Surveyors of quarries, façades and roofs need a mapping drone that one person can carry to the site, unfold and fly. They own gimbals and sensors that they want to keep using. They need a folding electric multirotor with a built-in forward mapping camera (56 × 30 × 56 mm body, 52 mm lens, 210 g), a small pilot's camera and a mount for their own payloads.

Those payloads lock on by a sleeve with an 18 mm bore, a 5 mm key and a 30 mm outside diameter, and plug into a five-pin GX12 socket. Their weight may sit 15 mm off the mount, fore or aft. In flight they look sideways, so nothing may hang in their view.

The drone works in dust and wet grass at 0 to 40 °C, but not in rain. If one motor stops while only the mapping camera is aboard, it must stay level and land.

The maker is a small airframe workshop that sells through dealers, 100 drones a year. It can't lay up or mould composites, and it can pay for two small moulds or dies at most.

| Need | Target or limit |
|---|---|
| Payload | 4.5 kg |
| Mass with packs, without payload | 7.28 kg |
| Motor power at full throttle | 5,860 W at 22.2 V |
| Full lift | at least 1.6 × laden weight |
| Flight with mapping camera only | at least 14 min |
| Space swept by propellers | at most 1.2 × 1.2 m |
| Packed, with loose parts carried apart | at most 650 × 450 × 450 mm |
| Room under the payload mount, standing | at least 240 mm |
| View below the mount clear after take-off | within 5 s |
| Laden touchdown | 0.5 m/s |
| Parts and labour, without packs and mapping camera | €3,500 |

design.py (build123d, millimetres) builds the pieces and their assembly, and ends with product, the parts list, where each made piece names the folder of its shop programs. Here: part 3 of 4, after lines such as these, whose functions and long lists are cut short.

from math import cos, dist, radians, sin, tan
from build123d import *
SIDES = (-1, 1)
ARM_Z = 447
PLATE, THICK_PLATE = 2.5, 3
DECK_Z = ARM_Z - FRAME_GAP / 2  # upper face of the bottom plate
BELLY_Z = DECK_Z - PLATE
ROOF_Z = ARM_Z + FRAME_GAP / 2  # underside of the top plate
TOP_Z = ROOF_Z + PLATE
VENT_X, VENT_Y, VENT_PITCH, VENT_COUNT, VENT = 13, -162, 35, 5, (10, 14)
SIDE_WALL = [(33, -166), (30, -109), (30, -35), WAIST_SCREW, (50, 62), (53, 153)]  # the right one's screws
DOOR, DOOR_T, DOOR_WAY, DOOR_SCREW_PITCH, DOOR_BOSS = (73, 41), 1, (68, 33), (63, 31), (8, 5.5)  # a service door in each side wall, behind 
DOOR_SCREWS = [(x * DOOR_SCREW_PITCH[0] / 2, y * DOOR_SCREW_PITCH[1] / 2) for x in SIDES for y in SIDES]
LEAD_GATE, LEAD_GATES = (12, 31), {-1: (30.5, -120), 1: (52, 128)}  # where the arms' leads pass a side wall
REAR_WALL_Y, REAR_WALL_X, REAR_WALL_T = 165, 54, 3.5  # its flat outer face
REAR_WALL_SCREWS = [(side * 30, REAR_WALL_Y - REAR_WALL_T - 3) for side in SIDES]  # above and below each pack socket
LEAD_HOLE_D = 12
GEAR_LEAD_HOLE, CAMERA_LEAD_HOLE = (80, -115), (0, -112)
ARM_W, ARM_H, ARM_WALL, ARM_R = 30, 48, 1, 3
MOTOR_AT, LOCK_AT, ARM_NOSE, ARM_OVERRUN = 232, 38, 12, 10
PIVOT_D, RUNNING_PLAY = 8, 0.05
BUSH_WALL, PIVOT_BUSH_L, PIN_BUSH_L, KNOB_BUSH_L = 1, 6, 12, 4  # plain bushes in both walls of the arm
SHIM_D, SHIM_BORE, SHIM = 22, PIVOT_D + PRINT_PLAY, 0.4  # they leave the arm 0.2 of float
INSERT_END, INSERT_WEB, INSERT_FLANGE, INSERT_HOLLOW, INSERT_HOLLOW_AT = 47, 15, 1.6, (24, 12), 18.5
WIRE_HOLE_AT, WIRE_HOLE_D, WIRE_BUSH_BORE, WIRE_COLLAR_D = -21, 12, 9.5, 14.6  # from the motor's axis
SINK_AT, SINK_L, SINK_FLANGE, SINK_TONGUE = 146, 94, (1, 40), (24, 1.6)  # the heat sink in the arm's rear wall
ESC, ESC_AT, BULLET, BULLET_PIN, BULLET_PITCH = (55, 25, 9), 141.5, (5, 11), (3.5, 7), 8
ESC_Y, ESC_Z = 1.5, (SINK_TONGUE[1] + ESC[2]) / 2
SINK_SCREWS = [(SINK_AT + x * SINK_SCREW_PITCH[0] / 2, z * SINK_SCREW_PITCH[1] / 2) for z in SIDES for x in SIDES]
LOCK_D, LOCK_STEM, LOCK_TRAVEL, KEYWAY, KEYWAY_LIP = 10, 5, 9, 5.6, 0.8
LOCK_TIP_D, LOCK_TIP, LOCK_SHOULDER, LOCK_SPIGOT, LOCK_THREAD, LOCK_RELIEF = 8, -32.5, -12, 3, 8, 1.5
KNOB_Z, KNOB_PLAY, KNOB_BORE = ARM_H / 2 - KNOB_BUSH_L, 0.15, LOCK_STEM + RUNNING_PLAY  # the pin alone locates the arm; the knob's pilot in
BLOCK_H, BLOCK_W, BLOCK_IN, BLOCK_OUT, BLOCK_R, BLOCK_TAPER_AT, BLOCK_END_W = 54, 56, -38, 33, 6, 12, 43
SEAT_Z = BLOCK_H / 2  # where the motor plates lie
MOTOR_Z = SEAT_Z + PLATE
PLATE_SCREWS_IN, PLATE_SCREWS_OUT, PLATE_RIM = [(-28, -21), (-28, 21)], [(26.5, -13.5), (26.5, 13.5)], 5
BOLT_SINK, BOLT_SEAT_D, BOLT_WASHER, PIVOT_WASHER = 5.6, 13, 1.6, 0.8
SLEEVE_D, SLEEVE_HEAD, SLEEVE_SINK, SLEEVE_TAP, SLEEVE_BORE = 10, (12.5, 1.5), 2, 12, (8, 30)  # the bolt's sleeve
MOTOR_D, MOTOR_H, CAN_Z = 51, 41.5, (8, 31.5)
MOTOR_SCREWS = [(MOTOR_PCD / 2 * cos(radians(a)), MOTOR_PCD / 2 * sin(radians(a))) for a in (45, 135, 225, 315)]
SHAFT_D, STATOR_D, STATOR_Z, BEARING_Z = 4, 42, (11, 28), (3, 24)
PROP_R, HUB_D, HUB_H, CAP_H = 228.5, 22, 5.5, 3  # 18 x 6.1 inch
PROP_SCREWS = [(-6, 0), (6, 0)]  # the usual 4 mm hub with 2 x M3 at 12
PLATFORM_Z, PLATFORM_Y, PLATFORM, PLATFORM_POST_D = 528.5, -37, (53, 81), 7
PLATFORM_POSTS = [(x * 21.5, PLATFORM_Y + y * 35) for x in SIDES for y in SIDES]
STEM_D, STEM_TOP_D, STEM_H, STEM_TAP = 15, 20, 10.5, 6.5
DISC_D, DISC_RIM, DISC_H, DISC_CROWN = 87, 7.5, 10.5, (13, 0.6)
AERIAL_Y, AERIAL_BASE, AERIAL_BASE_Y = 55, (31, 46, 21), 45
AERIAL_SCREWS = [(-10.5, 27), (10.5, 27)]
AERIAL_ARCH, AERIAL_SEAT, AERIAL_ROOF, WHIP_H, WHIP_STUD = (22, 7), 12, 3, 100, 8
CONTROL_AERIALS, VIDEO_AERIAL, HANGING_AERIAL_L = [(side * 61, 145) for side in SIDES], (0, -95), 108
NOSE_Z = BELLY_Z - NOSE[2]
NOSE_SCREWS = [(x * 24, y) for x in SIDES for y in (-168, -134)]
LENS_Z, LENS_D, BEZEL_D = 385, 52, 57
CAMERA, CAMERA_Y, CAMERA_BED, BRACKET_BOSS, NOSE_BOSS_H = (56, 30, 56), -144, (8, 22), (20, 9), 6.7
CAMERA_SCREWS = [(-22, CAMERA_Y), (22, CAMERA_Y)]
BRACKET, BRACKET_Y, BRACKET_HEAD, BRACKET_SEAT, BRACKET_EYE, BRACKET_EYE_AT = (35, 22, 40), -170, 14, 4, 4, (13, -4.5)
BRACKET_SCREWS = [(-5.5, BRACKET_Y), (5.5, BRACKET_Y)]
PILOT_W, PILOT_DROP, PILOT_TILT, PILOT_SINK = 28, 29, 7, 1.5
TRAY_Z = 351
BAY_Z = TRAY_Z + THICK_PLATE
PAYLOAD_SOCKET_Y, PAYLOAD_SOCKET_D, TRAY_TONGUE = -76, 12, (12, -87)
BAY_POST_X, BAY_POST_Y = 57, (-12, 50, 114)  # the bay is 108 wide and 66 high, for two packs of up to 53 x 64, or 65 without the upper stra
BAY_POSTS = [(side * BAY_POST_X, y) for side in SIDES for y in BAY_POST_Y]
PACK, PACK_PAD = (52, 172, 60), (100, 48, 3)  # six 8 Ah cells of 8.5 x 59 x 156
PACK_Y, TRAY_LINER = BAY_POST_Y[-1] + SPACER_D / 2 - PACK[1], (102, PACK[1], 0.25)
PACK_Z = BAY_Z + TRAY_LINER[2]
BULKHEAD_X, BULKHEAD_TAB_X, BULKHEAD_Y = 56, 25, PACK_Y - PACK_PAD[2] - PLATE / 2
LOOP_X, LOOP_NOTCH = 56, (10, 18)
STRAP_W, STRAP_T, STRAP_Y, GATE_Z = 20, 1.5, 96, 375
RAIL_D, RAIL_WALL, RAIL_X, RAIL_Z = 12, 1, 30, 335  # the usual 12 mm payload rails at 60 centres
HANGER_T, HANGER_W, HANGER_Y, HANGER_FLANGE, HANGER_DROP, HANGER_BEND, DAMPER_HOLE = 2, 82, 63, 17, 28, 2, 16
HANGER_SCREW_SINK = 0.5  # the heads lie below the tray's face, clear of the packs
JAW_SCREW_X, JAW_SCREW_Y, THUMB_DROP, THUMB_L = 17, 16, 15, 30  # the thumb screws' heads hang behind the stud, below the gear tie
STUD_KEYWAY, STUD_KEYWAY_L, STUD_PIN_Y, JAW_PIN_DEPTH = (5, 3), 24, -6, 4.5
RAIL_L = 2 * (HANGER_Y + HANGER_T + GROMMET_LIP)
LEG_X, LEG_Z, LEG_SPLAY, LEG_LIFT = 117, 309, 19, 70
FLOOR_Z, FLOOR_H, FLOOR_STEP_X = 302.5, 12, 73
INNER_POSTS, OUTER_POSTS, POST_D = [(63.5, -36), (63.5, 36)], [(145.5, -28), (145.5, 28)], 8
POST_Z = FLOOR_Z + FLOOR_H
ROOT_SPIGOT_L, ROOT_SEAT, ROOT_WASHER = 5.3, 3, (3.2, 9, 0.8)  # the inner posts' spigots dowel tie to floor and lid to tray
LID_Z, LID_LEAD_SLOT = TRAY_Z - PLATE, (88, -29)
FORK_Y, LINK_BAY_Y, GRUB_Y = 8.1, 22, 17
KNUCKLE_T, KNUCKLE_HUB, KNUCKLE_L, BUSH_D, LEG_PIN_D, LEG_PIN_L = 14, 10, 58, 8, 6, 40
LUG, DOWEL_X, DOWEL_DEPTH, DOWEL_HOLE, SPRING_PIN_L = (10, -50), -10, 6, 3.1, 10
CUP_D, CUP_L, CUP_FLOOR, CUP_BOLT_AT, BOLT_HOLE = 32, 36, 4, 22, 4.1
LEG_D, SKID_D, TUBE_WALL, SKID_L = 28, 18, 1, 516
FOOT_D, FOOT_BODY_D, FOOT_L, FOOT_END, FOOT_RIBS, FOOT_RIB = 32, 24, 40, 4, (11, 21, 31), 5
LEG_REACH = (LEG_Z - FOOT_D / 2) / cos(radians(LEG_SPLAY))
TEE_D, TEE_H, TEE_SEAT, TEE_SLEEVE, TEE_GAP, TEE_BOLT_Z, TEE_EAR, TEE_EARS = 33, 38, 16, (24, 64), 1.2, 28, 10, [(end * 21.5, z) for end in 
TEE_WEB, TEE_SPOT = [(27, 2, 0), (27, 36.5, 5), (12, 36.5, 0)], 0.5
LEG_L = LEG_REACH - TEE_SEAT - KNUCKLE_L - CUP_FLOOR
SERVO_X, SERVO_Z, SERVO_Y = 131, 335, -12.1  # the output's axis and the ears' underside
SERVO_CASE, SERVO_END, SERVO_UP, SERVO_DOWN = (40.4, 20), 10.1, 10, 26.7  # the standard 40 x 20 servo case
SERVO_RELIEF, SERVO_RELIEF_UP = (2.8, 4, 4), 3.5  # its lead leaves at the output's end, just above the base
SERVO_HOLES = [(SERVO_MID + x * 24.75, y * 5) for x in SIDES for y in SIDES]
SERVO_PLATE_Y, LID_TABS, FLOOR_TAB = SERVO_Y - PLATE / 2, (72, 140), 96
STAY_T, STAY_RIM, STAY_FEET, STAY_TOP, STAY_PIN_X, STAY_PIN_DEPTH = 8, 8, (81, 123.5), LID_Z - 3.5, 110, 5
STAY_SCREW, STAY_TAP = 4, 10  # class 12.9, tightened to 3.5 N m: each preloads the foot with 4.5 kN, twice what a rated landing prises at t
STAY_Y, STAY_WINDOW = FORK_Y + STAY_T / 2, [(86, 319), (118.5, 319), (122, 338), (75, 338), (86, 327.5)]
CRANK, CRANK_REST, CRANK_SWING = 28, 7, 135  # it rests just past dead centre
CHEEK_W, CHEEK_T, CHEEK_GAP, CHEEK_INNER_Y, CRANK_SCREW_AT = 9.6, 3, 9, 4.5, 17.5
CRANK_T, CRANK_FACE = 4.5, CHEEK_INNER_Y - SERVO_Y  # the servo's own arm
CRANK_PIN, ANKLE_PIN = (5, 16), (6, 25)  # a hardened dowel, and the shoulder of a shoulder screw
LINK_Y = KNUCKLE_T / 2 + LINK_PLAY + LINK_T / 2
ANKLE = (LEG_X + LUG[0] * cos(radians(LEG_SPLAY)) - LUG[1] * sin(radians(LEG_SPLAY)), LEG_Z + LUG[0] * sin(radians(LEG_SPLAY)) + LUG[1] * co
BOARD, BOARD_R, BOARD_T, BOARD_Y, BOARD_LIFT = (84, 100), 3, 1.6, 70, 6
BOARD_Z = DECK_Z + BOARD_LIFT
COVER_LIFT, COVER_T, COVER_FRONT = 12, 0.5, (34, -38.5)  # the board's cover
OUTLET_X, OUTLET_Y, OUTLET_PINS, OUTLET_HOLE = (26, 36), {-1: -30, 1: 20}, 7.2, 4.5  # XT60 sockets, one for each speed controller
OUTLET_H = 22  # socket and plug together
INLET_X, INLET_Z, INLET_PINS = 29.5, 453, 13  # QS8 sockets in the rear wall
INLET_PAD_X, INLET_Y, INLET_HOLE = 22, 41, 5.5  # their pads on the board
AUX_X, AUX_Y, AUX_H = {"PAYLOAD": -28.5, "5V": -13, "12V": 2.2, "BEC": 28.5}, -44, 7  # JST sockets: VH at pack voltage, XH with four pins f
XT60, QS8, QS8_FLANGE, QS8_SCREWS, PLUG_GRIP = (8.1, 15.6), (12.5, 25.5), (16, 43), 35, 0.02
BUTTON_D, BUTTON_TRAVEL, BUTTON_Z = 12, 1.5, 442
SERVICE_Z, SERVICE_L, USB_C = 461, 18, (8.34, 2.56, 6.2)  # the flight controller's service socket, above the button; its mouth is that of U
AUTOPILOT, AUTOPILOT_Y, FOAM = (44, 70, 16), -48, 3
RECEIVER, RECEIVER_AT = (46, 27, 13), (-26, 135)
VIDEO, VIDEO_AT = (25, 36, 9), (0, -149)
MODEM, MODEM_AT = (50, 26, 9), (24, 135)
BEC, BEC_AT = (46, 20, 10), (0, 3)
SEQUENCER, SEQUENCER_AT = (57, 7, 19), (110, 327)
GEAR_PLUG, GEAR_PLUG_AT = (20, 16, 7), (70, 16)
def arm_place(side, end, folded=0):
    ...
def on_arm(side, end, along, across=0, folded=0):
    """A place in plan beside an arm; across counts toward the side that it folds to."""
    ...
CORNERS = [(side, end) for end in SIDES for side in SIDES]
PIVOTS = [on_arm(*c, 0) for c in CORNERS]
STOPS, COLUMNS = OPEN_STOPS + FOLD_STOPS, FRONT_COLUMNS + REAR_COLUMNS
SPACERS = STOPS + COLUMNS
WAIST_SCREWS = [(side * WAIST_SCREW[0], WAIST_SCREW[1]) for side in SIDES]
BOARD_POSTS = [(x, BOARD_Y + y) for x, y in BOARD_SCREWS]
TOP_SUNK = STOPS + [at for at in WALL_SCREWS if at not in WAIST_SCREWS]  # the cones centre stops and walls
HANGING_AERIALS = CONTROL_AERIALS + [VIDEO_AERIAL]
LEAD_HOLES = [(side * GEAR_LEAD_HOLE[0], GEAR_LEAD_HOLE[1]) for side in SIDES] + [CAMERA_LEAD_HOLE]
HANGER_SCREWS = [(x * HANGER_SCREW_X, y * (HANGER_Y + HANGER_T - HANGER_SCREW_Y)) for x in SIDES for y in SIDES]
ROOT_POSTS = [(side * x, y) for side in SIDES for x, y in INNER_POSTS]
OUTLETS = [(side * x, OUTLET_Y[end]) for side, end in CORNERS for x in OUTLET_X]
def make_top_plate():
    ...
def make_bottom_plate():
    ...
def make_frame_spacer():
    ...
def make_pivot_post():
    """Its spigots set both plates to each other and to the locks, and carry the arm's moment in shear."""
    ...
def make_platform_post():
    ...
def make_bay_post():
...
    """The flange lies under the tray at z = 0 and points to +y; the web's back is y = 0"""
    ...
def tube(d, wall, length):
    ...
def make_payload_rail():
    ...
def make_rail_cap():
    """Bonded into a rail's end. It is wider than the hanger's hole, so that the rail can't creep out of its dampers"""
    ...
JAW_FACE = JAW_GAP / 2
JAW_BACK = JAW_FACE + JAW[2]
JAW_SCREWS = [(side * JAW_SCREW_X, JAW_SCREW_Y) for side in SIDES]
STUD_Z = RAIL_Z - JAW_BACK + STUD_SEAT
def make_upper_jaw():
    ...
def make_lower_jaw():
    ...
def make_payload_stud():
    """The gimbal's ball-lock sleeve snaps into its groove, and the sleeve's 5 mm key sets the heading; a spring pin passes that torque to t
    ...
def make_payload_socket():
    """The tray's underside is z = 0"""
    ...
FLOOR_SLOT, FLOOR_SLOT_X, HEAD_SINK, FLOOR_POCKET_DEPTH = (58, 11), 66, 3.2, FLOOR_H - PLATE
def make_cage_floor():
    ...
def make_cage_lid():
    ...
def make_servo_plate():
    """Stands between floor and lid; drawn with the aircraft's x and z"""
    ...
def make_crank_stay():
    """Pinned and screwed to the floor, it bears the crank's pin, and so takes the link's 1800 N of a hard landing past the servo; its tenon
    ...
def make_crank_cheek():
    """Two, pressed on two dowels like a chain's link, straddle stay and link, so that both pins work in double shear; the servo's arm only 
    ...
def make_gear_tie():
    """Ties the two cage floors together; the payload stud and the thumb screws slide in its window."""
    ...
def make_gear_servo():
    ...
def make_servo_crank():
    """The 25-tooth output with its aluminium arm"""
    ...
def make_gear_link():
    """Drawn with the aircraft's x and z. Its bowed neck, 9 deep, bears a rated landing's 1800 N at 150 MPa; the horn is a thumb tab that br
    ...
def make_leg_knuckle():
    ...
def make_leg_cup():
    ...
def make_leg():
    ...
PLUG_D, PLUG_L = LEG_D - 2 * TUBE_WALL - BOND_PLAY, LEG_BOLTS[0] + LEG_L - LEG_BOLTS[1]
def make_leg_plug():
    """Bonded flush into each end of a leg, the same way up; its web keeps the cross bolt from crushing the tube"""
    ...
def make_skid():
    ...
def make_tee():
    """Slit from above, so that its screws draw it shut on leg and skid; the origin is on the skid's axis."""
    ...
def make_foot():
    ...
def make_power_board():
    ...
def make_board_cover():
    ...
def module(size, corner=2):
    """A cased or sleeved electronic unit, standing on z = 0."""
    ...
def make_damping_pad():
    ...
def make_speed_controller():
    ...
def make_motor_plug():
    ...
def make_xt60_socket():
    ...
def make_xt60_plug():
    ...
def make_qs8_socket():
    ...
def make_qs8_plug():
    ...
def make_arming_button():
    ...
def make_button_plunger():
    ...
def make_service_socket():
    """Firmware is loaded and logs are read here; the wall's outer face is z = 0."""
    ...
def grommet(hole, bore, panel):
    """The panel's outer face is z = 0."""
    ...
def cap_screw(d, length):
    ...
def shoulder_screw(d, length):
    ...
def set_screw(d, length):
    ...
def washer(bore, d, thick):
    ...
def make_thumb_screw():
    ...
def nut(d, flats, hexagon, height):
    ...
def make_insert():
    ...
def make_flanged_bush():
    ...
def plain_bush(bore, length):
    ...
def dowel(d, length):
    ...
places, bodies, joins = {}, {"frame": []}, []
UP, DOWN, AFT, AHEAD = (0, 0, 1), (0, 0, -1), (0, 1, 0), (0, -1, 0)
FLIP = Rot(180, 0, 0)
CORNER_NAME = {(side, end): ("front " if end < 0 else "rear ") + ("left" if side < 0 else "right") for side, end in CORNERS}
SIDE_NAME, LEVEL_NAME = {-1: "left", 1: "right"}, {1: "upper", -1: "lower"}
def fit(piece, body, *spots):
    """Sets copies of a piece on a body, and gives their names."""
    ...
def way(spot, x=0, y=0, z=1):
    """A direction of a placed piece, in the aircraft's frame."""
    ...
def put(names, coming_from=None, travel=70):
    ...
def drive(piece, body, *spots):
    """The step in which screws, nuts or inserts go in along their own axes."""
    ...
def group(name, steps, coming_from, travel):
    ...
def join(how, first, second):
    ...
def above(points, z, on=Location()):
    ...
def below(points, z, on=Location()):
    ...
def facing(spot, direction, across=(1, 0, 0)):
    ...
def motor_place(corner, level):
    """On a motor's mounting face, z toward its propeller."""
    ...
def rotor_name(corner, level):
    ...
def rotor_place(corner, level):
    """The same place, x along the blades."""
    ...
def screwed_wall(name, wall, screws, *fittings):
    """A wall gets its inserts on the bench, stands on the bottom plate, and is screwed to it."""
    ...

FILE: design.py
def frame_steps():
    plate = fit("Bottom plate", "frame", Pos(0, 0, BELLY_Z))
    grommets = fit("Lead grommet", "frame", *above(LEAD_HOLES, DECK_Z))
    join("snap", grommets, plate)
    steps = [
        put(plate), put(grommets, UP),
        put(fit("Frame spacer", "frame", *above(SPACERS, DECK_Z)), UP), drive("Sunk screw M3x8", "frame", *below(STOPS, BELLY_Z)), drive("Button screw M3x8", "frame", *below(COLUMNS, BELLY_Z)),
        put(fit("Pivot post", "frame", *above(PIVOTS, DECK_Z)), UP), drive("Washer M4", "frame", *below(PIVOTS, BELLY_Z)), drive("Button screw M4x10", "frame", *below(PIVOTS, BELLY_Z - PIVOT_WASHER)),
        put(fit("Board spacer", "frame", *above(BOARD_POSTS, DECK_Z)), UP), drive("Sunk screw M3x30", "frame", *below(BOARD_POSTS, BELLY_Z))]
    for side, spot in zip(SIDES, (Pos(0, 0, ROOF_Z) * Rot(0, 180, 0), Pos(0, 0, DECK_Z))):
        wall, inserts = fit("Side wall", "frame", spot), drive("Insert M3", "frame", *above(DOOR_SCREWS, 0, door_plane(side).location))
        join("press", inserts["put"], wall)  # melted in
        steps += screwed_wall(f"{SIDE_NAME[side]} wall", wall, [(side * x, y) for x, y in SIDE_WALL], inserts)
    return steps

def nose_steps():
    box = fit("Nose box", "frame", Location())
    tops, bottoms = drive("Insert M3", "frame", *above(NOSE_SCREWS, BELLY_Z)), drive("Insert M3", "frame", *below(BRACKET_SCREWS, NOSE_Z))
    join("press", tops["put"] + bottoms["put"], box)  # melted in
    pivot = Pos(0, BRACKET_Y, NOSE_Z - PILOT_DROP)
    steps = [
        put(box), tops, bottoms,
        put(fit("Mapping camera", "frame", Pos(0, CAMERA_Y, LENS_Z)), AFT), drive("Button screw M3x12", "frame", *below(CAMERA_SCREWS, NOSE_Z)),
        put(fit("Camera bracket", "frame", Pos(0, BRACKET_Y, NOSE_Z)), DOWN), drive("Cap screw M3x8", "frame", *below(BRACKET_SCREWS, NOSE_Z - BRACKET_SEAT)),
        put(fit("Pilot camera", "frame", pivot * Rot(PILOT_TILT, 0, 0)), DOWN),
        *[drive("Cap screw M2x6", "frame", pivot * Rot(0, side * 90, 0) * Pos(0, 0, BRACKET[0] / 2 - PILOT_SINK)) for side in SIDES]]
    return [*group("nose", steps, DOWN, 30), drive("Button screw M3x8", "frame", *above(NOSE_SCREWS, DECK_Z))]


def leg_place(side):
    """On the leg's pivot: -z down the leg, +x outboard."""
    return Rot(0, 0, 90 - side * 90) * Pos(LEG_X, 0, LEG_Z) * Rot(0, -LEG_SPLAY, 0)


def upright(side, y):
    """For a plate that is drawn with the right side's x and z."""
    return facing((0, y, 0), (0, -side, 0), (side, 0, 0))


def crank_steps(side, arm):
    """Built like a chain's link, on two dowels that stand in the inner cheek."""
    name = SIDE_NAME[side]
    crank, inner = f"{name} crank", arm * Pos(0, 0, CRANK_FACE)
    cheeks, dowels = fit("Crank cheek", crank, inner, inner * Pos(0, 0, CHEEK_T + CHEEK_GAP)), fit("Crank pin", crank, inner, inner * Pos(CRANK, 0))
    stay, peg = fit("Crank stay", "frame", upright(side, STAY_Y)), fit("Spring pin", "frame", Pos(side * STAY_PIN_X, STAY_Y, POST_Z + DOWEL_DEPTH - SPRING_PIN_L))
    join("press", dowels, cheeks)
    join("press", peg, stay)
    return [put(cheeks[:1]), put(dowels, AFT, 20), put(fit("Gear link", f"{name} link", upright(side, LINK_Y)), AFT, 20), *group(f"{name} stay", [put(stay), put(peg, DOWN, 20)], AFT, 20),
            drive("Cheek spacer", crank, inner * Pos(CRANK_SCREW_AT, 0, CHEEK_T)), put(cheeks[1:], AFT, 20)]


def cage_steps(side):
    name = SIDE_NAME[side]
    leg, crank, turned = f"{name} leg", f"{name} crank", Rot(0, 0, 90 - side * 90)
    hip, servo = leg_place(side), facing((side * SERVO_X, SERVO_Y, SERVO_Z), AFT, (side, 0, 0))
    floor, knuckle = fit("Cage floor", "frame", turned * Pos(0, 0, FLOOR_Z)), fit("Leg knuckle", leg, hip)
    bushes = [drive("Leg bush", leg, hip * Rot(end * 90, 0, 0) * Pos(0, 0, KNUCKLE_T / 2)) for end in SIDES]
    peg = fit("Spring pin", leg, hip * Pos(DOWEL_X, 0, -KNUCKLE_L - CUP_FLOOR))
    pin = fit("Leg pin", "frame", facing((side * LEG_X, -LEG_PIN_L / 2, LEG_Z), AFT))
    join("press", [b["put"][0] for b in bushes] + peg, knuckle)
    socket = [put(knuckle), *bushes, put(peg, way(hip, z=-1)), put(fit("Leg cup", leg, hip * Pos(0, 0, -KNUCKLE_L)), way(hip, z=-1)),
              drive("Cap screw M6x16", leg, hip * Pos(0, 0, -KNUCKLE_L - CUP_FLOOR) * FLIP)]
    arm = facing(servo.position, AFT, (side * sin(radians(CRANK_REST)), 0, -cos(radians(CRANK_REST))))
    ankle = facing((side * ANKLE[0], -KNUCKLE_T / 2 - BOLT_WASHER, ANKLE[1]), AFT)
    # The servo floats on the rubber grommets in its ears, and so follows the pinned stay.
    actuator = [put(fit("Servo plate", "frame", upright(side, SERVO_PLATE_Y))), put(fit("Gear servo", "frame", servo) + fit("Servo crank", crank, arm), AFT),
                drive("Cap screw M3x10", "frame", *below(SERVO_HOLES, -PLATE, servo)), drive("Washer M3", "frame", *above(SERVO_HOLES, 2.5, servo)), drive("Lock nut M3", "frame", *above(SERVO_HOLES, 3, servo))]
    steps = [put(floor), *group(f"{name} toggle", crank_steps(side, arm), UP, 110), drive("Stay screw", "frame", *below([(side * x, STAY_Y) for x in STAY_FEET], FLOOR_Z)),
             *group(f"{name} actuator", actuator, UP, 60), drive("Button screw M3x20", crank, arm * Pos(CRANK_SCREW_AT, 0, CRANK_FACE + 2 * CHEEK_T + CHEEK_GAP)),
             *group(f"{name} socket", socket, DOWN, 60), put(pin, AHEAD, 80), drive("Set screw M3x3", "frame", *below([(LEG_X, GRUB_Y)], LEG_Z - LEG_PIN_D / 2 - 3, turned)),
             drive("Ankle pin", leg, ankle), drive("Washer M6", leg, ankle * FLIP * Pos(0, 0, -BOLT_WASHER)), *[drive("Washer M5", leg, ankle * FLIP * Pos(0, 0, z)) for z in (0, 1)], drive("Lock nut M5", leg, ankle * FLIP * Pos(0, 0, 2)),
             put(fit("Cage post", "frame", *above(OUTER_POSTS, POST_Z, turned)), UP), drive("Cap screw M3x16", "frame", *below(OUTER_POSTS, FLOOR_Z + HEAD_SINK, turned))]
    return group(f"{name} cage", steps, (side, 0, 0), 30)


def slide_steps():
    tray = fit("Pack tray", "frame", Pos(0, 0, TRAY_Z))
    axis, steps, caps = Pos(0, 0, RAIL_Z), [], []
    rails = fit("Payload rail", "frame", *[facing((side * RAIL_X, -RAIL_L / 2, RAIL_Z), AFT) for side in SIDES])
    steps += [put(tray), drive("Payload socket", "frame", *below([(0, PAYLOAD_SOCKET_Y)], TRAY_Z)), drive("Button nut", "frame", Pos(0, PAYLOAD_SOCKET_Y, BAY_Z))]
    for end in SIDES:
        hanger = fit("Rail hanger", "frame", Rot(0, 0, 90 + end * 90) * Pos(0, -HANGER_Y - HANGER_T, TRAY_Z))
        dampers = fit("Rail damper", "frame", *[facing((side * RAIL_X, end * HANGER_Y, RAIL_Z), (0, -end, 0)) for side in SIDES])
        join("snap", dampers, hanger)
        caps.append(drive("Rail cap", "frame", *[facing((side * RAIL_X, end * RAIL_L / 2, RAIL_Z), (0, end, 0)) for side in SIDES]))
        joins.extend([cap, rail, "glue"] for cap, rail in zip(caps[-1]["put"], rails))
        steps += [put(hanger, DOWN), put(dampers, (0, end, 0), 20)]
    stud, peg = fit("Payload stud", "slide", Pos(0, 0, STUD_Z)), fit("Spring pin", "slide", Pos(0, STUD_PIN_Y, STUD_Z - DOWEL_DEPTH))
    mount = [put(stud), put(peg, UP), put(fit("Lower jaw", "slide", axis * Rot(0, 180, 0)), UP), drive("Cap screw M6x20", "slide", Pos(0, 0, RAIL_Z - JAW_FACE))]
    bulkhead, pad = fit("Bulkhead", "frame", facing((0, BULKHEAD_Y, BAY_Z), AHEAD)), fit("Pack pad", "frame", facing((0, BULKHEAD_Y + PLATE / 2, PACK_Z + PACK[2] / 2), AFT))
    liner = fit("Tray liner", "frame", Pos(0, PACK_Y + PACK[1] / 2, BAY_Z))
    join("press", peg, stud)
    join("glue", liner, tray)
    join("glue", pad, bulkhead)
    return steps + [
        drive("Sunk screw M3x10", "frame", *above(HANGER_SCREWS, BAY_Z - HANGER_SCREW_SINK)), drive("Lock nut M3", "frame", *below(HANGER_SCREWS, TRAY_Z - HANGER_T)), put(liner, UP),
        put(fit("Upper jaw", "slide", axis), DOWN), put(rails, AFT, RAIL_L + 20), *caps, *group("payload mount", mount, DOWN, 30),
        drive("Thumb spacer", "slide", *below(JAW_SCREWS, RAIL_Z - JAW_BACK)), drive("Thumb screw", "slide", *below(JAW_SCREWS, RAIL_Z - JAW_BACK - THUMB_DROP)),
        put(fit("Bay post", "frame", *above(BAY_POSTS, BAY_Z)), UP), drive("Button screw M3x10", "frame", *below(BAY_POSTS, TRAY_Z)), put(bulkhead, UP), put(pad, AFT, 20)]


def undercarriage_steps():
    outer = [(side * x, y) for side in SIDES for x, y in OUTER_POSTS]
    steps = [put(fit("Gear tie", "frame", Pos(0, 0, POST_Z - PLATE))), *cage_steps(-1), *cage_steps(1),
             put(fit("Root post", "frame", *above(ROOT_POSTS, POST_Z)), UP), drive("Cap screw M3x12", "frame", *below(ROOT_POSTS, FLOOR_Z + HEAD_SINK)),
             put(fit("Cage lid", "frame", *[facing((0, 0, LID_Z + PLATE / 2), (0, 0, side), (side, 0, 0)) for side in SIDES]), UP), drive("Cap screw M3x8", "frame", *above(outer, TRAY_Z)),
             *group("pack tray", slide_steps(), UP, 90), drive("Root washer", "frame", *above(ROOT_POSTS, BAY_Z)), drive("Cap screw M3x10", "frame", *above(ROOT_POSTS, BAY_Z + ROOT_WASHER[2]))]
    plugs = fit("Gear plug", "frame", *above([(side * GEAR_PLUG_AT[0], GEAR_PLUG_AT[1]) for side in SIDES], BAY_Z))
    sequencer = fit("Gear sequencer", "frame", Pos(SEQUENCER_AT[0], SERVO_Y - SERVO_DOWN - SEQUENCER[1] / 2, SEQUENCER_AT[1] - SEQUENCER[2] / 2))
    join("glue", plugs, ["Pack tray-1"])  # foam tape
    join("glue", sequencer, ["Gear servo-2"])  # foam tape
    return [*group("undercarriage", steps + [put(plugs, UP), put(sequencer, AHEAD)], DOWN, 30), drive("Button screw M3x8", "frame", *above(BAY_POSTS, DECK_Z))]


def avionics_steps():
    aerials = fit("Control aerial", "frame", *below(CONTROL_AERIALS, BELLY_Z)) + fit("Video aerial", "frame", *below([VIDEO_AERIAL], BELLY_Z))
    board = fit("Power board", "frame", Pos(0, BOARD_Y, BOARD_Z))
    outlets, cover_z = above(OUTLETS, BOARD_TOP, Pos(0, BOARD_Y)), BOARD_TOP + COVER_LIFT
    sockets = fit("XT60 socket", "frame", *outlets)
    join("solder", sockets, board)
    pad, pilot = fit("Damping pad", "frame", Pos(0, AUTOPILOT_Y, DECK_Z)), fit("Flight controller", "frame", Pos(0, AUTOPILOT_Y, DECK_Z + FOAM))
    radios = [fit(name, "frame", Pos(*at, DECK_Z))[0] for name, at in (("Receiver", RECEIVER_AT), ("Video sender", VIDEO_AT), ("Telemetry modem", MODEM_AT), ("Servo regulator", BEC_AT))]
    join("glue", radios + pad, ["Bottom plate-1"])  # double-sided tape
    join("glue", pilot, pad)  # double-sided tape
    plugs = fit("XT60 plug", "frame", *outlets)
    joins.extend([plug, socket, "press"] for plug, socket in zip(plugs, sockets))  # held by their sprung contacts
    return [put(aerials, DOWN, 20), drive("Aerial nut", "frame", *above(HANGING_AERIALS, DECK_Z)), *group("board", [put(board), put(sockets, UP)], UP, 70),
            drive("Cover spacer", "frame", *above(BOARD_POSTS, BOARD_TOP)), drive("Board cover", "frame", Pos(0, BOARD_Y, cover_z)), drive("Lock nut M3", "frame", *above(BOARD_POSTS, cover_z + COVER_T)),
            put(radios + pad, UP), put(pilot, UP), put(plugs, UP)]


def controller_steps(corner, aft):
    """Outside the arm's window the leads from the root are soldered to the controllers, and the motors' leads plugged in; then the heat sink takes it all inside."""
    name, root = CORNER_NAME[corner], arm_place(*corner)
    arm, spots = f"{name} arm", [root * Pos(ESC_AT, corner[0] * ESC_Y, level * ESC_Z) for level in (1, -1)]
    sink, controllers = fit("Heat sink", arm, aft), fit("Speed controller", arm, *spots)
    join("glue", controllers, sink)  # heat-conducting epoxy
    steps = [put(sink), put(controllers[:1], UP, 30), put(controllers[1:], DOWN, 30)]
    for spot, controller in zip(spots, controllers):
        steps.append(drive("Motor plug", arm, *[spot * Pos(ESC[0] / 2, k * BULLET_PITCH) * Rot(0, 90, 0) for k in (-1, 0, 1)]))
        join("press", steps[-1]["put"], [controller])  # held by their sprung contacts
    return [*group(f"{name} controllers", steps, way(aft, 0, 1, 0), 40), drive("Button screw M3x6", arm, *[aft * facing((x, ARM_W / 2 + SINK_FLANGE[0], z), AFT) for x, z in SINK_SCREWS])]


def arm_steps(corner):
    name = CORNER_NAME[corner]
    arm, root = f"{name} arm", arm_place(*corner)
    aft = root * (Location() if corner[0] > 0 else FLIP)  # its +y looks aft: the heat sink lies behind the arm, the bolt's head looks ahead
    head = aft * Pos(MOTOR_AT, 0)
    tube_, block = fit("Arm", arm, aft), fit("Motor block", arm, head)
    insert = fit("Root insert" if corner[0] != corner[1] else "Mirrored root insert", arm, root)
    bushes = [drive(piece, arm, root * (Location() if level > 0 else FLIP) * Pos(x, 0, ARM_H / 2)) for piece, x, _, level, _ in ARM_BUSHES]
    anchors = fit("Anchor nut", arm, *[aft * facing((x, ARM_W / 2 - ARM_WALL, z), AHEAD) for x, z in SINK_SCREWS])
    sleeve = fit("Bolt sleeve", arm, head * facing((0, BLOCK_W / 2 - SLEEVE_SINK, 0), AHEAD))
    inserts = [drive("Insert M3", arm, *above(PLATE_SCREWS_IN + PLATE_SCREWS_OUT, SEAT_Z, head * turn)) for turn in (Location(), FLIP)]
    liners = [drive("Wire bush", arm, head * turn * Pos(WIRE_HOLE_AT, 0, SEAT_Z)) for turn in (Location(), FLIP)]
    join("glue", insert + anchors + block + sleeve, tube_)
    join("glue", sleeve, block)
    join("press", [bush["put"][0] for bush in bushes], tube_)
    join("glue", [bush["put"][0] for bush in bushes], insert)  # pressed home while the insert's epoxy is wet, so that the tube's reamed holes set them
    join("press", inserts[0]["put"] + inserts[1]["put"], block)  # melted in
    join("press", liners[0]["put"] + liners[1]["put"], block)
    bolt_seat = head * Rot(90, 0, 0) * Pos(0, 0, BLOCK_W / 2 - BOLT_SINK)
    steps = [put(tube_), put(insert, way(root, -1, 0, 0)), *bushes, put(anchors, way(root, 1, 0, 0), 130), *group(f"{name} block", [put(block), *inserts], way(root, 1, 0, 0), 70),
             put(sleeve, way(aft, 0, 1, 0)), drive("Washer M6", arm, bolt_seat), drive("Block bolt", arm, bolt_seat * Pos(0, 0, BOLT_WASHER)), *liners]
    for level in (1, -1):
        seat, spin, rotor = motor_place(corner, level), rotor_place(corner, level), rotor_name(corner, level)
        motor = [*fit("Motor base", arm, seat), *fit("Motor stator", arm, seat), *fit("Motor bearing", arm, *[seat * Pos(0, 0, z) for z in BEARING_Z]), *fit("Motor bell", rotor, spin), *fit("Motor can", rotor, spin)]
        mounted = [put(fit("Motor plate", arm, seat * Pos(0, 0, -PLATE))), put(motor, way(seat)), drive("Button screw M3x8", arm, *below(MOTOR_SCREWS, -PLATE, seat))]
        steps += [*group(f"{name} {LEVEL_NAME[level]} motor", mounted, way(seat), 30), drive("Cap screw M3x8", arm, *above(PLATE_SCREWS_IN, 0, seat)), drive("Sunk screw M3x8", arm, *above(PLATE_SCREWS_OUT, 0, seat))]
    return group(arm, steps + controller_steps(corner, aft), UP, 110)


def wall_steps():
    wall = fit("Rear wall", "frame", Pos(0, 0, DECK_Z))
    sockets = fit("QS8 socket", "frame", *[facing((side * INLET_X, REAR_WALL_Y, INLET_Z), AFT, UP) for side in SIDES])
    panel, button, service = (facing((0, REAR_WALL_Y, z), AFT) for z in (INLET_Z, BUTTON_Z, SERVICE_Z))
    screws = [(side * INLET_X + end * QS8_SCREWS / 2, 0) for side in SIDES for end in SIDES]
    fittings = [put(fit("Arming button", "frame", button) + fit("Button plunger", "plunger", button), AFT), drive("Service socket", "frame", service),
                drive("Button nut", "frame", *[spot * Pos(0, 0, -REAR_WALL_T) * FLIP for spot in (button, service)]), put(sockets, AFT),
                drive("Button screw M3x12", "frame", *above(screws, 2, panel)), drive("Lock nut M3", "frame", *below(screws, -REAR_WALL_T, panel))]
    return [put(fit("Front wall", "frame", Pos(0, 0, DECK_Z)), UP), *screwed_wall("rear wall", wall, REAR_WALL_SCREWS, *fittings)]


def roof_steps():
    stem, disc = fit("Disc stem", "frame", Pos(0, PLATFORM_Y, PLATFORM_Z + PLATE)), fit("Satellite disc", "frame", Pos(0, PLATFORM_Y, PLATFORM_Z + PLATE + STEM_H))
    join("glue", disc, stem)  # its adhesive pad
    platform = [put(fit("Platform", "frame", Pos(0, 0, PLATFORM_Z))), put(stem, UP), drive("Button screw M3x8", "frame", *below([(0, PLATFORM_Y)], PLATFORM_Z))]
    crown = TOP_Z + AERIAL_BASE[2]
    aerial = [put(fit("Aerial base", "frame", Pos(0, 0, TOP_Z))), put(fit("Whip aerial", "frame", Pos(0, AERIAL_Y, crown)), UP), drive("Aerial nut", "frame", *below([(0, AERIAL_Y)], crown - AERIAL_ROOF))]
    steps = [put(fit("Top plate", "frame", Pos(0, 0, ROOF_Z))), *group("aerial", aerial, UP, 30),
             drive("Cap screw M3x20", "frame", *above(AERIAL_SCREWS, TOP_Z + AERIAL_SEAT)), drive("Lock nut M3", "frame", *below(AERIAL_SCREWS, ROOF_Z)),
             put(fit("Platform post", "frame", *above(PLATFORM_POSTS, TOP_Z)), UP), drive("Button screw M3x8", "frame", *below(PLATFORM_POSTS, ROOF_Z)),
             *group("platform", platform, UP, 30), drive("Cap screw M3x8", "frame", *above(PLATFORM_POSTS, PLATFORM_Z + PLATE))]
    return [*group("roof", steps, UP, 40), drive("Washer M4", "frame", *above(PIVOTS, TOP_Z)), drive("Cap screw M4x10", "frame", *above(PIVOTS, TOP_Z + PIVOT_WASHER)),
            drive("Sunk screw M3x8", "frame", *above(TOP_SUNK, TOP_Z)), drive("Cap screw M3x8", "frame", *above(COLUMNS + WAIST_SCREWS, TOP_Z)), put(disc, UP)]


def door_steps(side):
    door = door_plane(side).location
    return [put(fit("Service door", "frame", door), way(door), 20), drive("Button screw M3x6", "frame", *above(DOOR_SCREWS, DOOR_T, door))]


def lock_place(corner, z=0):
    return arm_place(*corner) * Pos(LOCK_AT, 0, z)


def lock_steps(corner):
    """Pin and spring stand in the bottom plate, and the arm comes down over them."""
    name = CORNER_NAME[corner]
    return [put(fit("Lock pin", f"{name} lock", lock_place(corner)), UP), put(fit("Lock spring", f"{name} arm", lock_place(corner, LOCK_SHOULDER)), UP)]


def leg_steps(side):
    leg, hip = f"{SIDE_NAME[side]} leg", leg_place(side)
    tee, turned = hip * Pos(0, 0, -LEG_REACH), Rot(0, 0, 180)
    outward, inward = tee * Plane.YZ.location, tee * turned * Plane.YZ.location
    skid, tube_ = fit("Skid", leg, tee * facing((0, -SKID_L / 2, 0), AFT)), fit("Leg", leg, tee * Pos(0, 0, TEE_SEAT))
    fitting = fit("Tee", leg, tee)
    feet = [fit(name, leg, facing(tee.position + Vector(0, end * (SKID_L / 2 + FOOT_END), 0), (0, -end, 0)))[0] for name, end in (("Front foot", -1), ("Rear foot", 1))]
    join("clamp", fitting, skid)
    join("press", feet, skid)
    plugs = fit("Leg plug", leg, tee * Pos(0, 0, TEE_SEAT), tee * Pos(0, 0, TEE_SEAT + LEG_L - PLUG_L) * Rot(0, 0, 90))
    join("glue", plugs, tube_)
    steps = [put(fitting), put(skid, AHEAD, SKID_L), *group(f"{leg} tube", [put(tube_), put(plugs[:1], way(tee, z=-1), 40), put(plugs[1:], way(tee), 40)], way(tee), 40),
             drive("Cap screw M3x16", leg, *above(TEE_EARS, TEE_EAR / 2, outward)), drive("Lock nut M3", leg, *above(TEE_EARS, TEE_EAR / 2, inward)),
             drive("Button screw M4x40", leg, outward * Pos(0, TEE_BOLT_Z, TEE_D / 2 - TEE_SPOT)), drive("Lock nut M4", leg, inward * Pos(0, TEE_BOLT_Z, TEE_D / 2 - TEE_SPOT)),
             put(feet[:1], AHEAD), put(feet[1:], AFT)]
    bolt = (hip * Pos(0, 0, -KNUCKLE_L - CUP_BOLT_AT)).position
    return [*group(leg, steps, way(hip, z=-1), 50), drive("Button screw M4x40", leg, facing(bolt - Vector(0, CUP_D / 2, 0), AHEAD)), drive("Lock nut M4", leg, facing(bolt + Vector(0, CUP_D / 2, 0), AFT))]


def propeller_steps(corner, level):
    """Both rotors of a pair have one hand; the pairs alternate round the frame, so that their torques cancel, and the flight controller steers as for four rotors."""
    spin, rotor = rotor_place(corner, level), rotor_name(corner, level)
    hub = spin * Pos(0, 0, MOTOR_H + HUB_H / 2) * (Location() if level > 0 else FLIP)
    return [put(fit("Propeller CCW" if corner[0] == corner[1] else "Propeller CW", rotor, hub), way(spin), 30), put(fit("Propeller cap", rotor, spin * Pos(0, 0, MOTOR_H + HUB_H)), way(spin), 20),
            drive("Sunk screw M3x14", rotor, *above(PROP_SCREWS, MOTOR_H + HUB_H + CAP_H, spin))]


def pack_steps():
    """The packs slide in against the pad; the straps close at the bay's mouth."""
    packs = fit("Flight pack", "frame", *[Pos(side * (PACK[0] / 2 + 0.25), PACK_Y, PACK_Z) for side in SIDES])
    strap, gate = fit("Pack strap", "frame", Pos(0, STRAP_Y, TRAY_Z)), fit("Gate strap", "frame", Pos(0, BAY_POST_Y[-1], GATE_Z))
    plugs = fit("QS8 plug", "frame", *places["QS8 socket"])
    join("tie", strap, packs + ["Pack tray-1"])  # closed by hook and loop
    join("tie", gate, [f"Bay post-{k + 1}" for k, (_, y) in enumerate(BAY_POSTS) if y == BAY_POST_Y[-1]])  # closed by hook and loop
    joins.extend([plug, f"QS8 socket-{k + 1}", "press"] for k, plug in enumerate(plugs))  # held by their sprung contacts
    return [put(packs, AFT, 260), {"put": strap + gate, "in_place": "threaded"}, put(plugs, AFT, 30)]


def assembly_order():
    return [*frame_steps(), *nose_steps(), *undercarriage_steps(), *avionics_steps(), put(fit("Pivot shim", "frame", *above(PIVOTS, DECK_Z)), UP),
            *[step for c in CORNERS for step in lock_steps(c) + arm_steps(c)], put(fit("Pivot shim", "frame", *above(PIVOTS, ROOF_Z - SHIM)), UP), *wall_steps(), *roof_steps(), *door_steps(-1), *door_steps(1),
            *[put(fit("Lock knob", f"{CORNER_NAME[c]} lock", lock_place(c, KNOB_Z)), UP, 30) for c in CORNERS], *leg_steps(-1), *leg_steps(1),
            *[step for c in CORNERS for level in (1, -1) for step in propeller_steps(c, level)], *pack_steps()]


def copies(piece, part):
    return [spot * part for spot in places[piece]]


# ---------------------------------------------------------------- cables

MAIN_LEAD, ARM_LEAD, PHASE_LEAD, GEAR_LEAD, SERVO_WIRE = 6.3, 3.2, 2.6, 2.2, 1.3  # single silicone wires of 8, 14, 16, 18 and 22 AWG
TWO_CORE, THREE_CORE, SIX_CORE, POWER_PAIR, COAX, USB_LEAD = 2, 2.3, 2.8, 3.4, 1.2, 3  # sheathed leads, each with its own return: cores of 26 AWG, a pair of 20 AWG, aerial lead and USB
POLES = {1: "#c81e1e rubber", -1: "black rubber"}
BOARD_TOP, PILOT_TOP = BOARD_Z + BOARD_T, DECK_Z + FOAM + AUTOPILOT[2]
PILOT_FRONT, PILOT_REAR = AUTOPILOT_Y - AUTOPILOT[1] / 2, AUTOPILOT_Y + AUTOPILOT[1] / 2
CHANNEL = -(INSERT_WEB + ARM_W - 2 * ARM_WALL) / 4  # the leads enter on the side away from the fold, and wrap round the insert as the arm swings
LANE_X, LANE_Z = 25.5, ARM_Z + 3  # an arm's six leads lie one above the other from the spine into the arm
PHASE_BOW = 15  # above or below the arm's middle
SLACK_BOW, SLACK_BACK = {-1: (96, -121), 1: (112, 128)}, {-1: 34, 1: 27}  # the bow between gate and arm that folding takes up


def run(d, *corners, body="frame"):
    """The stations of a lead that is laid through corners, with bends of three and a half diameters."""
    points = [Vector(corner) for corner in corners]
    ways = [(ahead - back).normalized() for back, ahead in zip(points, points[1:])]
    stations = [(points[0], ways[0])]
    for corner, before, after in zip(points[1:], ways, ways[1:]):
        reach = 3.5 * d * tan(radians(before.get_angle(after)) / 2)
        stations += [(corner - before * reach, before), (corner + after * reach, after)]
    return [[body, [round(v, 2) for v in at], [round(v, 3) for v in heading]] for at, heading in stations + [(points[-1], ways[-1])]]


def cable(d, finish, *corners):
    return {"d": d, "finish": finish, "through": run(d, *corners)}


def pack_leads():
    y, z, pad_y, turn = PACK_Y + PACK[1], PACK_Z + PACK[2] - 12, BOARD_Y + INLET_Y, REAR_WALL_Y + 45
    for side in SIDES:
        for pole, colour in POLES.items():
            x, pad_x = (side * at + pole * INLET_PINS / 2 for at in (INLET_X, INLET_PAD_X))
            yield cable(MAIN_LEAD, colour, (x, y, z), (x, turn, z), (x, turn, INLET_Z), (x, REAR_WALL_Y + 18, INLET_Z))
            yield cable(MAIN_LEAD, colour, (x, REAR_WALL_Y - 14, INLET_Z), (pad_x, pad_y, INLET_Z), (pad_x, pad_y, BOARD_TOP))


def arm_leads(corner, level):
    (side, end), body = corner, f"{CORNER_NAME[corner]} arm"
    (bow_x, bow_y), middle = SLACK_BOW[end], -end * ESC_Y

    def inside(along, across, z):
        return *on_arm(*corner, along, across), ARM_Z + z

    def to_controller(d, z, across, *corners):
        """Each lead has a black braided sleeve against chafe."""
        slack = run(d, *corners, (side * bow_x, bow_y, LANE_Z + z), inside(-SLACK_BACK[end], CHANNEL, z), inside(2, CHANNEL, z))[:-1]
        lying = run(d, inside(2, CHANNEL, z), inside(INSERT_END + 6, CHANNEL, z), inside(INSERT_END + 55, middle + across, level * ESC_Z), inside(ESC_AT - ESC[0] / 2, middle + across, level * ESC_Z), body=body)
        return {"d": d, "finish": "black fabric", "through": slack + lying}

    plug_x, plug_y = side * OUTLET_X[level < 0], BOARD_Y + OUTLET_Y[end]
    for pole in POLES:
        y, high, z = plug_y - pole * OUTLET_PINS / 2, ROOF_Z - 6.3 + 1.8 * pole * end, level * (7.5 + 1.8 * pole)
        to_gate = [(plug_x, 15, high), (side * LANE_X, -22, LANE_Z + z), (side * LANE_X, bow_y, LANE_Z + z)] if end < 0 else [(side * 40, 111, high), (side * 44, bow_y, LANE_Z + z)]
        yield to_controller(ARM_LEAD, z, 7 * pole, (plug_x, y, BOARD_TOP + OUTLET_H), (plug_x, y, high), *to_gate)
    x, low, z = side * (16 - 1.5 * level), PILOT_TOP - 4, level * 2
    to_gate = [(x, PILOT_FRONT, low), (x, -95, low), (x, bow_y, LANE_Z + z)] if end < 0 else [(x, PILOT_REAR, low), (x, -3, low), (x + side * 2, 30, 462), (x + side * 2, 118, 462), (side * 44, bow_y, 462), (side * 56, bow_y, LANE_Z + z)]
    yield to_controller(TWO_CORE, z, 0, *to_gate)
    for k in (-1, 0, 1):  # they cross over to the far motor, which gives them the slack to be plugged outside the window
        plug, across, z, coil = ESC_AT + ESC[0] / 2 + BULLET[1], k * (PHASE_LEAD + 0.2), level * ESC_Z, MOTOR_AT - STATOR_D / 2 + 1
        corners = [inside(plug, middle + k * BULLET_PITCH, z), inside(plug + 5, middle + k * BULLET_PITCH, z), inside(coil - 3, across + 7 * level, level * PHASE_BOW),
                   inside(coil, across, -level * (ARM_H / 2 - 5)), inside(coil, across, -level * (MOTOR_Z + STATOR_Z[0]))]
        yield {"d": PHASE_LEAD, "finish": "black rubber", "through": run(PHASE_LEAD, *corners, body=body)}


def gear_loop(side, across, along):
    """From the spine through a gate and a grommet, and past the bulkhead to the plug on the tray."""
    (x, y), z, plug, high = GEAR_LEAD_HOLE, BAY_Z + GEAR_PLUG[2] / 2, GEAR_PLUG_AT[0] + 2 * across + along, DECK_Z + 12.5 + across
    corners = [(LANE_X - 1.3, y - 3 + along, high), (x + across, y + along, high), (x + across, y + along, 401 - across), (65, -100 + along, 389 - 1.5 * across),
               (LOOP_X + along, -76, z + 1.5 - across), (LOOP_X + along, -55, z + 1.5 - across), (plug, -42, z + 3), (plug, -16, z), (plug, GEAR_PLUG_AT[1] - GEAR_PLUG[1] / 2, z)]
    return [(side * x, y, z) for x, y, z in corners]

def gear_leads():
    (x, y), z, plug_end, plug_y = LID_LEAD_SLOT, BAY_Z + GEAR_PLUG[2] / 2, GEAR_PLUG_AT[0] + GEAR_PLUG[0] / 2, GEAR_PLUG_AT[1]
    relief_x, relief_y, under_lid = SERVO_X + SERVO_END + SERVO_RELIEF[0], SERVO_Y - SERVO_DOWN + SERVO_RELIEF_UP, LID_Z - 1.7
    for side in SIDES:
        for pole, colour in POLES.items():
            start, low, lane = BEC_AT[1] + 2 * pole, DECK_Z + 5 + 1.3 * pole, side * (LANE_X - 1.3)
            yield cable(GEAR_LEAD, colour, (side * BEC[0] / 2, start, low), (side * 33, start, low), (side * 33, -12, low), (lane, -26, low), (lane, -90, low), *gear_loop(side, 1.3 * pole, -1.1))
        for k, colour in {**POLES, 0: "white rubber"}.items():
            step = k * SERVO_WIRE
            corners = [(relief_x, relief_y + step, SERVO_Z), (relief_x + 5, relief_y + step, SERVO_Z), (relief_x + 5, relief_y + step, under_lid), (x + 20, relief_y + step, under_lid),
                       (x + 5, y + step, under_lid), (x + 5, y + step, z - step), (x + 5, plug_y + 5, z - step), (plug_end, plug_y + 5, z - step)]
            yield cable(SERVO_WIRE, colour, *[(side * cx, cy, cz) for cx, cy, cz in corners])
    face, top = SERVO_Y - SERVO_DOWN - SEQUENCER[1] / 2, SEQUENCER_AT[1] + SEQUENCER[2] / 2
    for k, colour in enumerate((*POLES.values(), "white rubber", "yellow rubber", "orange rubber")):  # plus, minus, command, right servo, left servo
        at, pin = x - 3.3 + 1.4 * k, plug_y - 5 + 1.4 * k
        yield cable(SERVO_WIRE, colour, (at, face, top), (at, face, top + 5), (at, y - 2, top + 5), (at, y - 2, z), (at, pin, z), (plug_end, pin, z))
    yield cable(TWO_CORE, POLES[-1], (9, PILOT_FRONT, PILOT_TOP - 6), (9, -95, PILOT_TOP - 6), (9, -105, PILOT_TOP - 6), *gear_loop(1, 1, 1.1))
    cross = [(GEAR_PLUG_AT[0] - 7, plug_y - GEAR_PLUG[1] / 2, z), (GEAR_PLUG_AT[0] - 7, -22, z), (LOOP_X - 2.8, -34, z), (LOOP_X - 2.8, BULKHEAD_Y - 6, z)]
    yield cable(SERVO_WIRE, "orange rubber", *cross, *[(-cx, cy, cz) for cx, cy, cz in reversed(cross)])


def avionics_leads():
    socket_y, socket_z, (_, hole), over = BOARD_Y + AUX_Y, BOARD_TOP + AUX_H, CAMERA_LEAD_HOLE, PILOT_TOP + 10
    disc_z, vent, black = PLATFORM_Z + PLATE + STEM_H, VENT_Y + (VENT_COUNT - 1) * VENT_PITCH, POLES[-1]
    camera_back, pilot_z, stud_z = CAMERA_Y + CAMERA[1] / 2, NOSE_Z - PILOT_DROP + 1, BELLY_Z + WHIP_STUD
    video_top, modem_top, radio_y = DECK_Z + VIDEO[2], DECK_Z + MODEM[2], MODEM_AT[1] - 9

    def from_board(rail, shift=0):
        return (AUX_X[rail] + shift, socket_y, socket_z), (AUX_X[rail] + shift, socket_y, over)

    def to_payload(x, y, high):
        return (x, y, high), (x, y, 400), (3 * x, -94, 382), (x, PAYLOAD_SOCKET_Y, 382), (x, PAYLOAD_SOCKET_Y, TRAY_Z + 14)

    yield cable(SIX_CORE, POLES[1], *from_board("5V"), (-6, PILOT_REAR - 5, over), (-6, PILOT_REAR - 5, PILOT_TOP))
    yield cable(POWER_PAIR, POLES[1], *from_board("BEC"), (10, BEC_AT[1], over), (10, BEC_AT[1], DECK_Z + BEC[2]))
    yield cable(POWER_PAIR, POLES[1], *from_board("PAYLOAD"), (-10, 5, over + 4), (-10, -80, over + 4), *to_payload(-2.4, hole + 1, over + 4))
    yield cable(THREE_CORE, black, (2, PILOT_FRONT, PILOT_TOP - 4), *to_payload(1.8, hole + 2.4, PILOT_TOP - 4))
    yield cable(TWO_CORE, black, *from_board("12V", -2.5), (-1.4, hole - 2.4, over), (-1.4, hole - 2.4, LENS_Z + 15), (-1.4, camera_back, LENS_Z + 15))
    yield cable(TWO_CORE, black, *from_board("12V", 2.5), (1, -95, over), (VIDEO_AT[0] - 6, VIDEO_AT[1], over + 3), (VIDEO_AT[0] - 6, VIDEO_AT[1], video_top))
    yield cable(THREE_CORE, black, (6, VIDEO_AT[1] + 12, video_top), (6, VIDEO_AT[1] + 12, video_top + 10), (1, hole - 2.8, video_top + 10), (1, hole - 2.8, pilot_z), (1, BRACKET_Y + 8, pilot_z))
    yield cable(TWO_CORE, black, (5, PILOT_FRONT, PILOT_TOP - 3), (3, hole - 0.4, PILOT_TOP - 1), (3, hole - 0.4, LENS_Z), (3, camera_back, LENS_Z))
    yield cable(THREE_CORE, black, (-9, radio_y, DECK_Z + RECEIVER[2]), (-9, radio_y, over + 8), (-9, PILOT_REAR - 20, over + 8), (-6, PILOT_REAR - 20, PILOT_TOP))
    yield cable(SIX_CORE, black, (-VENT_X, vent + 4, disc_z), (-VENT_X + 1, vent + 4, 520), (-17, vent + 2, 500), (-VENT_X - 1, vent, TOP_Z + 4), (-VENT_X - 1, vent, PILOT_TOP))
    yield cable(TWO_CORE, black, (0, PLATFORM_Y + DISC_D / 2, disc_z + 4), (0, 15, disc_z + 4), (0, 15, 513), (19, 8, 511), (17, 2, 490), (VENT_X, vent, TOP_Z + 10), (VENT_X, vent, PILOT_TOP))
    yield cable(SIX_CORE, black, (10, radio_y, modem_top), (10, radio_y, over + 4), (7, PILOT_REAR - 5, over + 4), (7, PILOT_REAR - 5, PILOT_TOP))
    yield cable(TWO_CORE, black, (0, REAR_WALL_Y - 23, BUTTON_Z), (0, 135, BUTTON_Z), (0, 118, over + 1.5), (3, 60, over + 3.5), (3, PILOT_REAR - 12, over + 3.5), (3, PILOT_REAR - 12, PILOT_TOP))
    yield cable(USB_LEAD, black, (0, REAR_WALL_Y - SERVICE_L, SERVICE_Z), (0, 138, SERVICE_Z), (-4.5, 110, ROOF_Z - 7), (-4.5, AUTOPILOT_Y - 8, ROOF_Z - 7), (-4.5, AUTOPILOT_Y - 8, PILOT_TOP))
    yield cable(COAX, black, (6, radio_y, modem_top), (6, radio_y, over + 8), (0, AERIAL_Y, over + 8), (0, AERIAL_Y, TOP_Z + AERIAL_BASE[2] - WHIP_STUD))
    yield cable(COAX, black, (-8, VIDEO_AT[1] + VIDEO[1] / 2, stud_z + 1), (-8, hole, stud_z + 5), (*VIDEO_AERIAL, stud_z + 5), (*VIDEO_AERIAL, stud_z))
    for side, (x, y) in zip(SIDES, CONTROL_AERIALS):
        gate, z = LEAD_GATES[1][1] + 3.5, stud_z + 5.5
        yield cable(COAX, black, (RECEIVER_AT[0] + side * RECEIVER[0] / 2, gate, z), (x, gate, z), (x, y, z), (x, y, stud_z))


if __name__ == "__main__":
    order = assembly_order()
    foot = make_foot()
    assembly = Compound(children=[
        *copies("Bottom plate", make_bottom_plate()),  # Bottom plate
        *copies("Top plate", make_top_plate()),  # Top plate
        *copies("Frame spacer", make_frame_spacer()),  # Frame spacer
        *copies("Pivot post", make_pivot_post()),  # Pivot post
        *copies("Pivot shim", make_pivot_shim()),  # Pivot shim
        *copies("Front wall", make_front_wall()),  # Front wall
        *copies("Side wall", make_side_wall()),  # Side wall
        *copies("Rear wall", make_rear_wall()),  # Rear wall
        *copies("Service door", make_service_door()),  # Service door
        *copies("Arm", make_arm()),  # Arm
        *copies("Root insert", make_root_insert()),  # Root insert
        *copies("Mirrored root insert", make_mirrored_root_insert()),  # Mirrored root insert
        *copies("Pivot bush", plain_bush(PIVOT_D, PIVOT_BUSH_L)),  # Pivot bush
        *copies("Pin bush", plain_bush(LOCK_D, PIN_BUSH_L)),  # Pin bush
        *copies("Knob bush", plain_bush(LOCK_D, KNOB_BUSH_L)),  # Knob bush
        *copies("Lock pin", make_lock_pin()),  # Lock pin
        *copies("Lock spring", make_lock_spring()),  # Lock spring
        *copies("Lock knob", make_lock_knob()),  # Lock knob
        *copies("Motor block", make_motor_block()),  # Motor block
        *copies("Bolt sleeve", make_bolt_sleeve()),  # Bolt sleeve
        *copies("Wire bush", make_wire_bush()),  # Wire bush
        *copies("Motor plate", make_motor_plate()),  # Motor plate
        *copies("Motor base", make_motor_base()),  # Motor base
        *copies("Motor stator", make_motor_stator()),  # Motor stator
        *copies("Motor bearing", make_motor_bearing()),  # Motor bearing
        *copies("Motor bell", make_motor_bell()),  # Motor bell
        *copies("Motor can", make_motor_can()),  # Motor can
        *copies("Propeller CCW", make_propeller_ccw()),  # Propeller CCW
        *copies("Propeller CW", make_propeller_cw()),  # Propeller CW
        *copies("Propeller cap", make_propeller_cap()),  # Propeller cap
        *copies("Heat sink", make_heat_sink()),  # Heat sink
        *copies("Anchor nut", make_anchor_nut()),  # Anchor nut
        *copies("Speed controller", make_speed_controller()),  # Speed controller
        *copies("Motor plug", make_motor_plug()),  # Motor plug
        *copies("Platform post", make_platform_post()),  # Platform post
        *copies("Platform", make_platform()),  # Platform
        *copies("Disc stem", make_disc_stem()),  # Disc stem
        *copies("Satellite disc", make_satellite_disc()),  # Satellite disc
        *copies("Aerial base", make_aerial_base()),  # Aerial base
        *copies("Whip aerial", make_whip_aerial()),  # Whip aerial
        *copies("Control aerial", make_control_aerial()),  # Control aerial
        *copies("Video aerial", make_video_aerial()),  # Video aerial
        *copies("Nose box", make_nose_box()),  # Nose box
        *copies("Mapping camera", make_mapping_camera()),  # Mapping camera
        *copies("Camera bracket", make_camera_bracket()),  # Camera bracket
        *copies("Pilot camera", make_pilot_camera()),  # Pilot camera
        *copies("Bay post", make_bay_post()),  # Bay post
        *copies("Pack tray", make_pack_tray()),  # Pack tray
        *copies("Bulkhead", make_bulkhead()),  # Bulkhead
        *copies("Flight pack", make_pack()),  # Flight pack
        *copies("Tray liner", make_tray_liner()),  # Tray liner
        *copies("Pack pad", make_pack_pad()),  # Pack pad
        *copies("Pack strap", make_pack_strap()),  # Pack strap
        *copies("Gate strap", make_gate_strap()),  # Gate strap
        *copies("Rail hanger", make_rail_hanger()),  # Rail hanger
        *copies("Rail damper", grommet(DAMPER_HOLE, RAIL_D, HANGER_T)),  # Rail damper
        *copies("Payload rail", make_payload_rail()),  # Payload rail
        *copies("Rail cap", make_rail_cap()),  # Rail cap
        *copies("Upper jaw", make_upper_jaw()),  # Upper jaw
        *copies("Lower jaw", make_lower_jaw()),  # Lower jaw
        *copies("Payload stud", make_payload_stud()),  # Payload stud
        *copies("Payload socket", make_payload_socket()),  # Payload socket
        *copies("Thumb spacer", washer(4.2, 8, THUMB_DROP)),  # Thumb spacer
        *copies("Thumb screw", make_thumb_screw()),  # Thumb screw
        *copies("Gear tie", make_gear_tie()),  # Gear tie
        *copies("Cage floor", make_cage_floor()),  # Cage floor
        *copies("Cage post", make_cage_post()),  # Cage post
        *copies("Root post", make_root_post()),  # Root post
        *copies("Root washer", washer(*ROOT_WASHER)),  # Root washer
        *copies("Cage lid", make_cage_lid()),  # Cage lid
        *copies("Servo plate", make_servo_plate()),  # Servo plate
        *copies("Crank stay", make_crank_stay()),  # Crank stay
        *copies("Stay screw", cap_screw(STAY_SCREW, 20)),  # Stay screw
        *copies("Gear servo", make_gear_servo()),  # Gear servo
        *copies("Servo crank", make_servo_crank()),  # Servo crank
        *copies("Gear link", make_gear_link()),  # Gear link
        *copies("Crank cheek", make_crank_cheek()),  # Crank cheek
        *copies("Cheek spacer", washer(3.2, 6, CHEEK_GAP)),  # Cheek spacer
        *copies("Crank pin", dowel(*CRANK_PIN)),  # Crank pin
        *copies("Ankle pin", shoulder_screw(*ANKLE_PIN)),  # Ankle pin
        *copies("Leg knuckle", make_leg_knuckle()),  # Leg knuckle
        *copies("Leg bush", make_flanged_bush()),  # Leg bush
        *copies("Leg pin", dowel(LEG_PIN_D, LEG_PIN_L)),  # Leg pin
        *copies("Spring pin", tube(3, 0.6, SPRING_PIN_L)),  # Spring pin
        *copies("Leg cup", make_leg_cup()),  # Leg cup
        *copies("Leg", make_leg()),  # Leg
        *copies("Leg plug", make_leg_plug()),  # Leg plug
        *copies("Tee", make_tee()),  # Tee
        *copies("Skid", make_skid()),  # Skid
        *copies("Front foot", foot),  # Front foot
        *copies("Rear foot", foot),  # Rear foot
        *copies("Power board", make_power_board()),  # Power board
        *copies("Board spacer", tube(6, 1.5, BOARD_LIFT)),  # Board spacer
        *copies("Cover spacer", washer(3.2, 6, COVER_LIFT)),  # Cover spacer
        *copies("Board cover", make_board_cover()),  # Board cover
        *copies("XT60 socket", make_xt60_socket()),  # XT60 socket
        *copies("XT60 plug", make_xt60_plug()),  # XT60 plug
        *copies("QS8 socket", make_qs8_socket()),  # QS8 socket
        *copies("QS8 plug", make_qs8_plug()),  # QS8 plug
        *copies("Arming button", make_arming_button()),  # Arming button
        *copies("Button plunger", make_button_plunger()),  # Button plunger
        *copies("Service socket", make_service_socket()),  # Service socket
        *copies("Button nut", nut(BUTTON_D, 14, 3, 3)),  # Button nut
        *copies("Damping pad", make_damping_pad()),  # Damping pad
        *copies("Flight controller", module(AUTOPILOT, 4)),  # Flight controller
        *copies("Receiver", module(RECEIVER)),  # Receiver
        *copies("Video sender", module(VIDEO)),  # Video sender
        *copies("Telemetry modem", module(MODEM)),  # Telemetry modem
        *copies("Servo regulator", module(BEC)),  # Servo regulator
        *copies("Gear sequencer", module(SEQUENCER)),  # Gear sequencer
        *copies("Gear plug", module(GEAR_PLUG)),  # Gear plug
        *copies("Lead grommet", grommet(LEAD_HOLE_D, 9, PLATE)),  # Lead grommet
        *copies("Insert M3", make_insert()),  # Insert M3
        *copies("Block bolt", cap_screw(6, 12)),  # Block bolt
        *copies("Aerial nut", nut(6, 10, 3.2, 3.2)),  # Aerial nut
        *copies("Lock nut M3", nut(3, 5.5, 2.4, 4)),  # Lock nut M3
        *copies("Lock nut M4", nut(4, 7, 3.2, 5)),  # Lock nut M4
        *copies("Lock nut M5", nut(5, 8, 4.7, 6.2)),  # Lock nut M5
        *copies("Washer M3", washer(3.2, 7, 0.5)),  # Washer M3
        *copies("Washer M4", washer(4.3, 9, PIVOT_WASHER)),  # Washer M4
        *copies("Washer M5", washer(5.3, 10, 1)),  # Washer M5
        *copies("Washer M6", washer(6.4, 12, BOLT_WASHER)),  # Washer M6
        *copies("Set screw M3x3", set_screw(3, 3)),  # Set screw M3x3
        *copies("Cap screw M2x6", cap_screw(2, 6)),  # Cap screw M2x6
        *copies("Cap screw M3x8", cap_screw(3, 8)),  # Cap screw M3x8
        *copies("Cap screw M3x10", cap_screw(3, 10)),  # Cap screw M3x10
        *copies("Cap screw M3x12", cap_screw(3, 12)),  # Cap screw M3x12
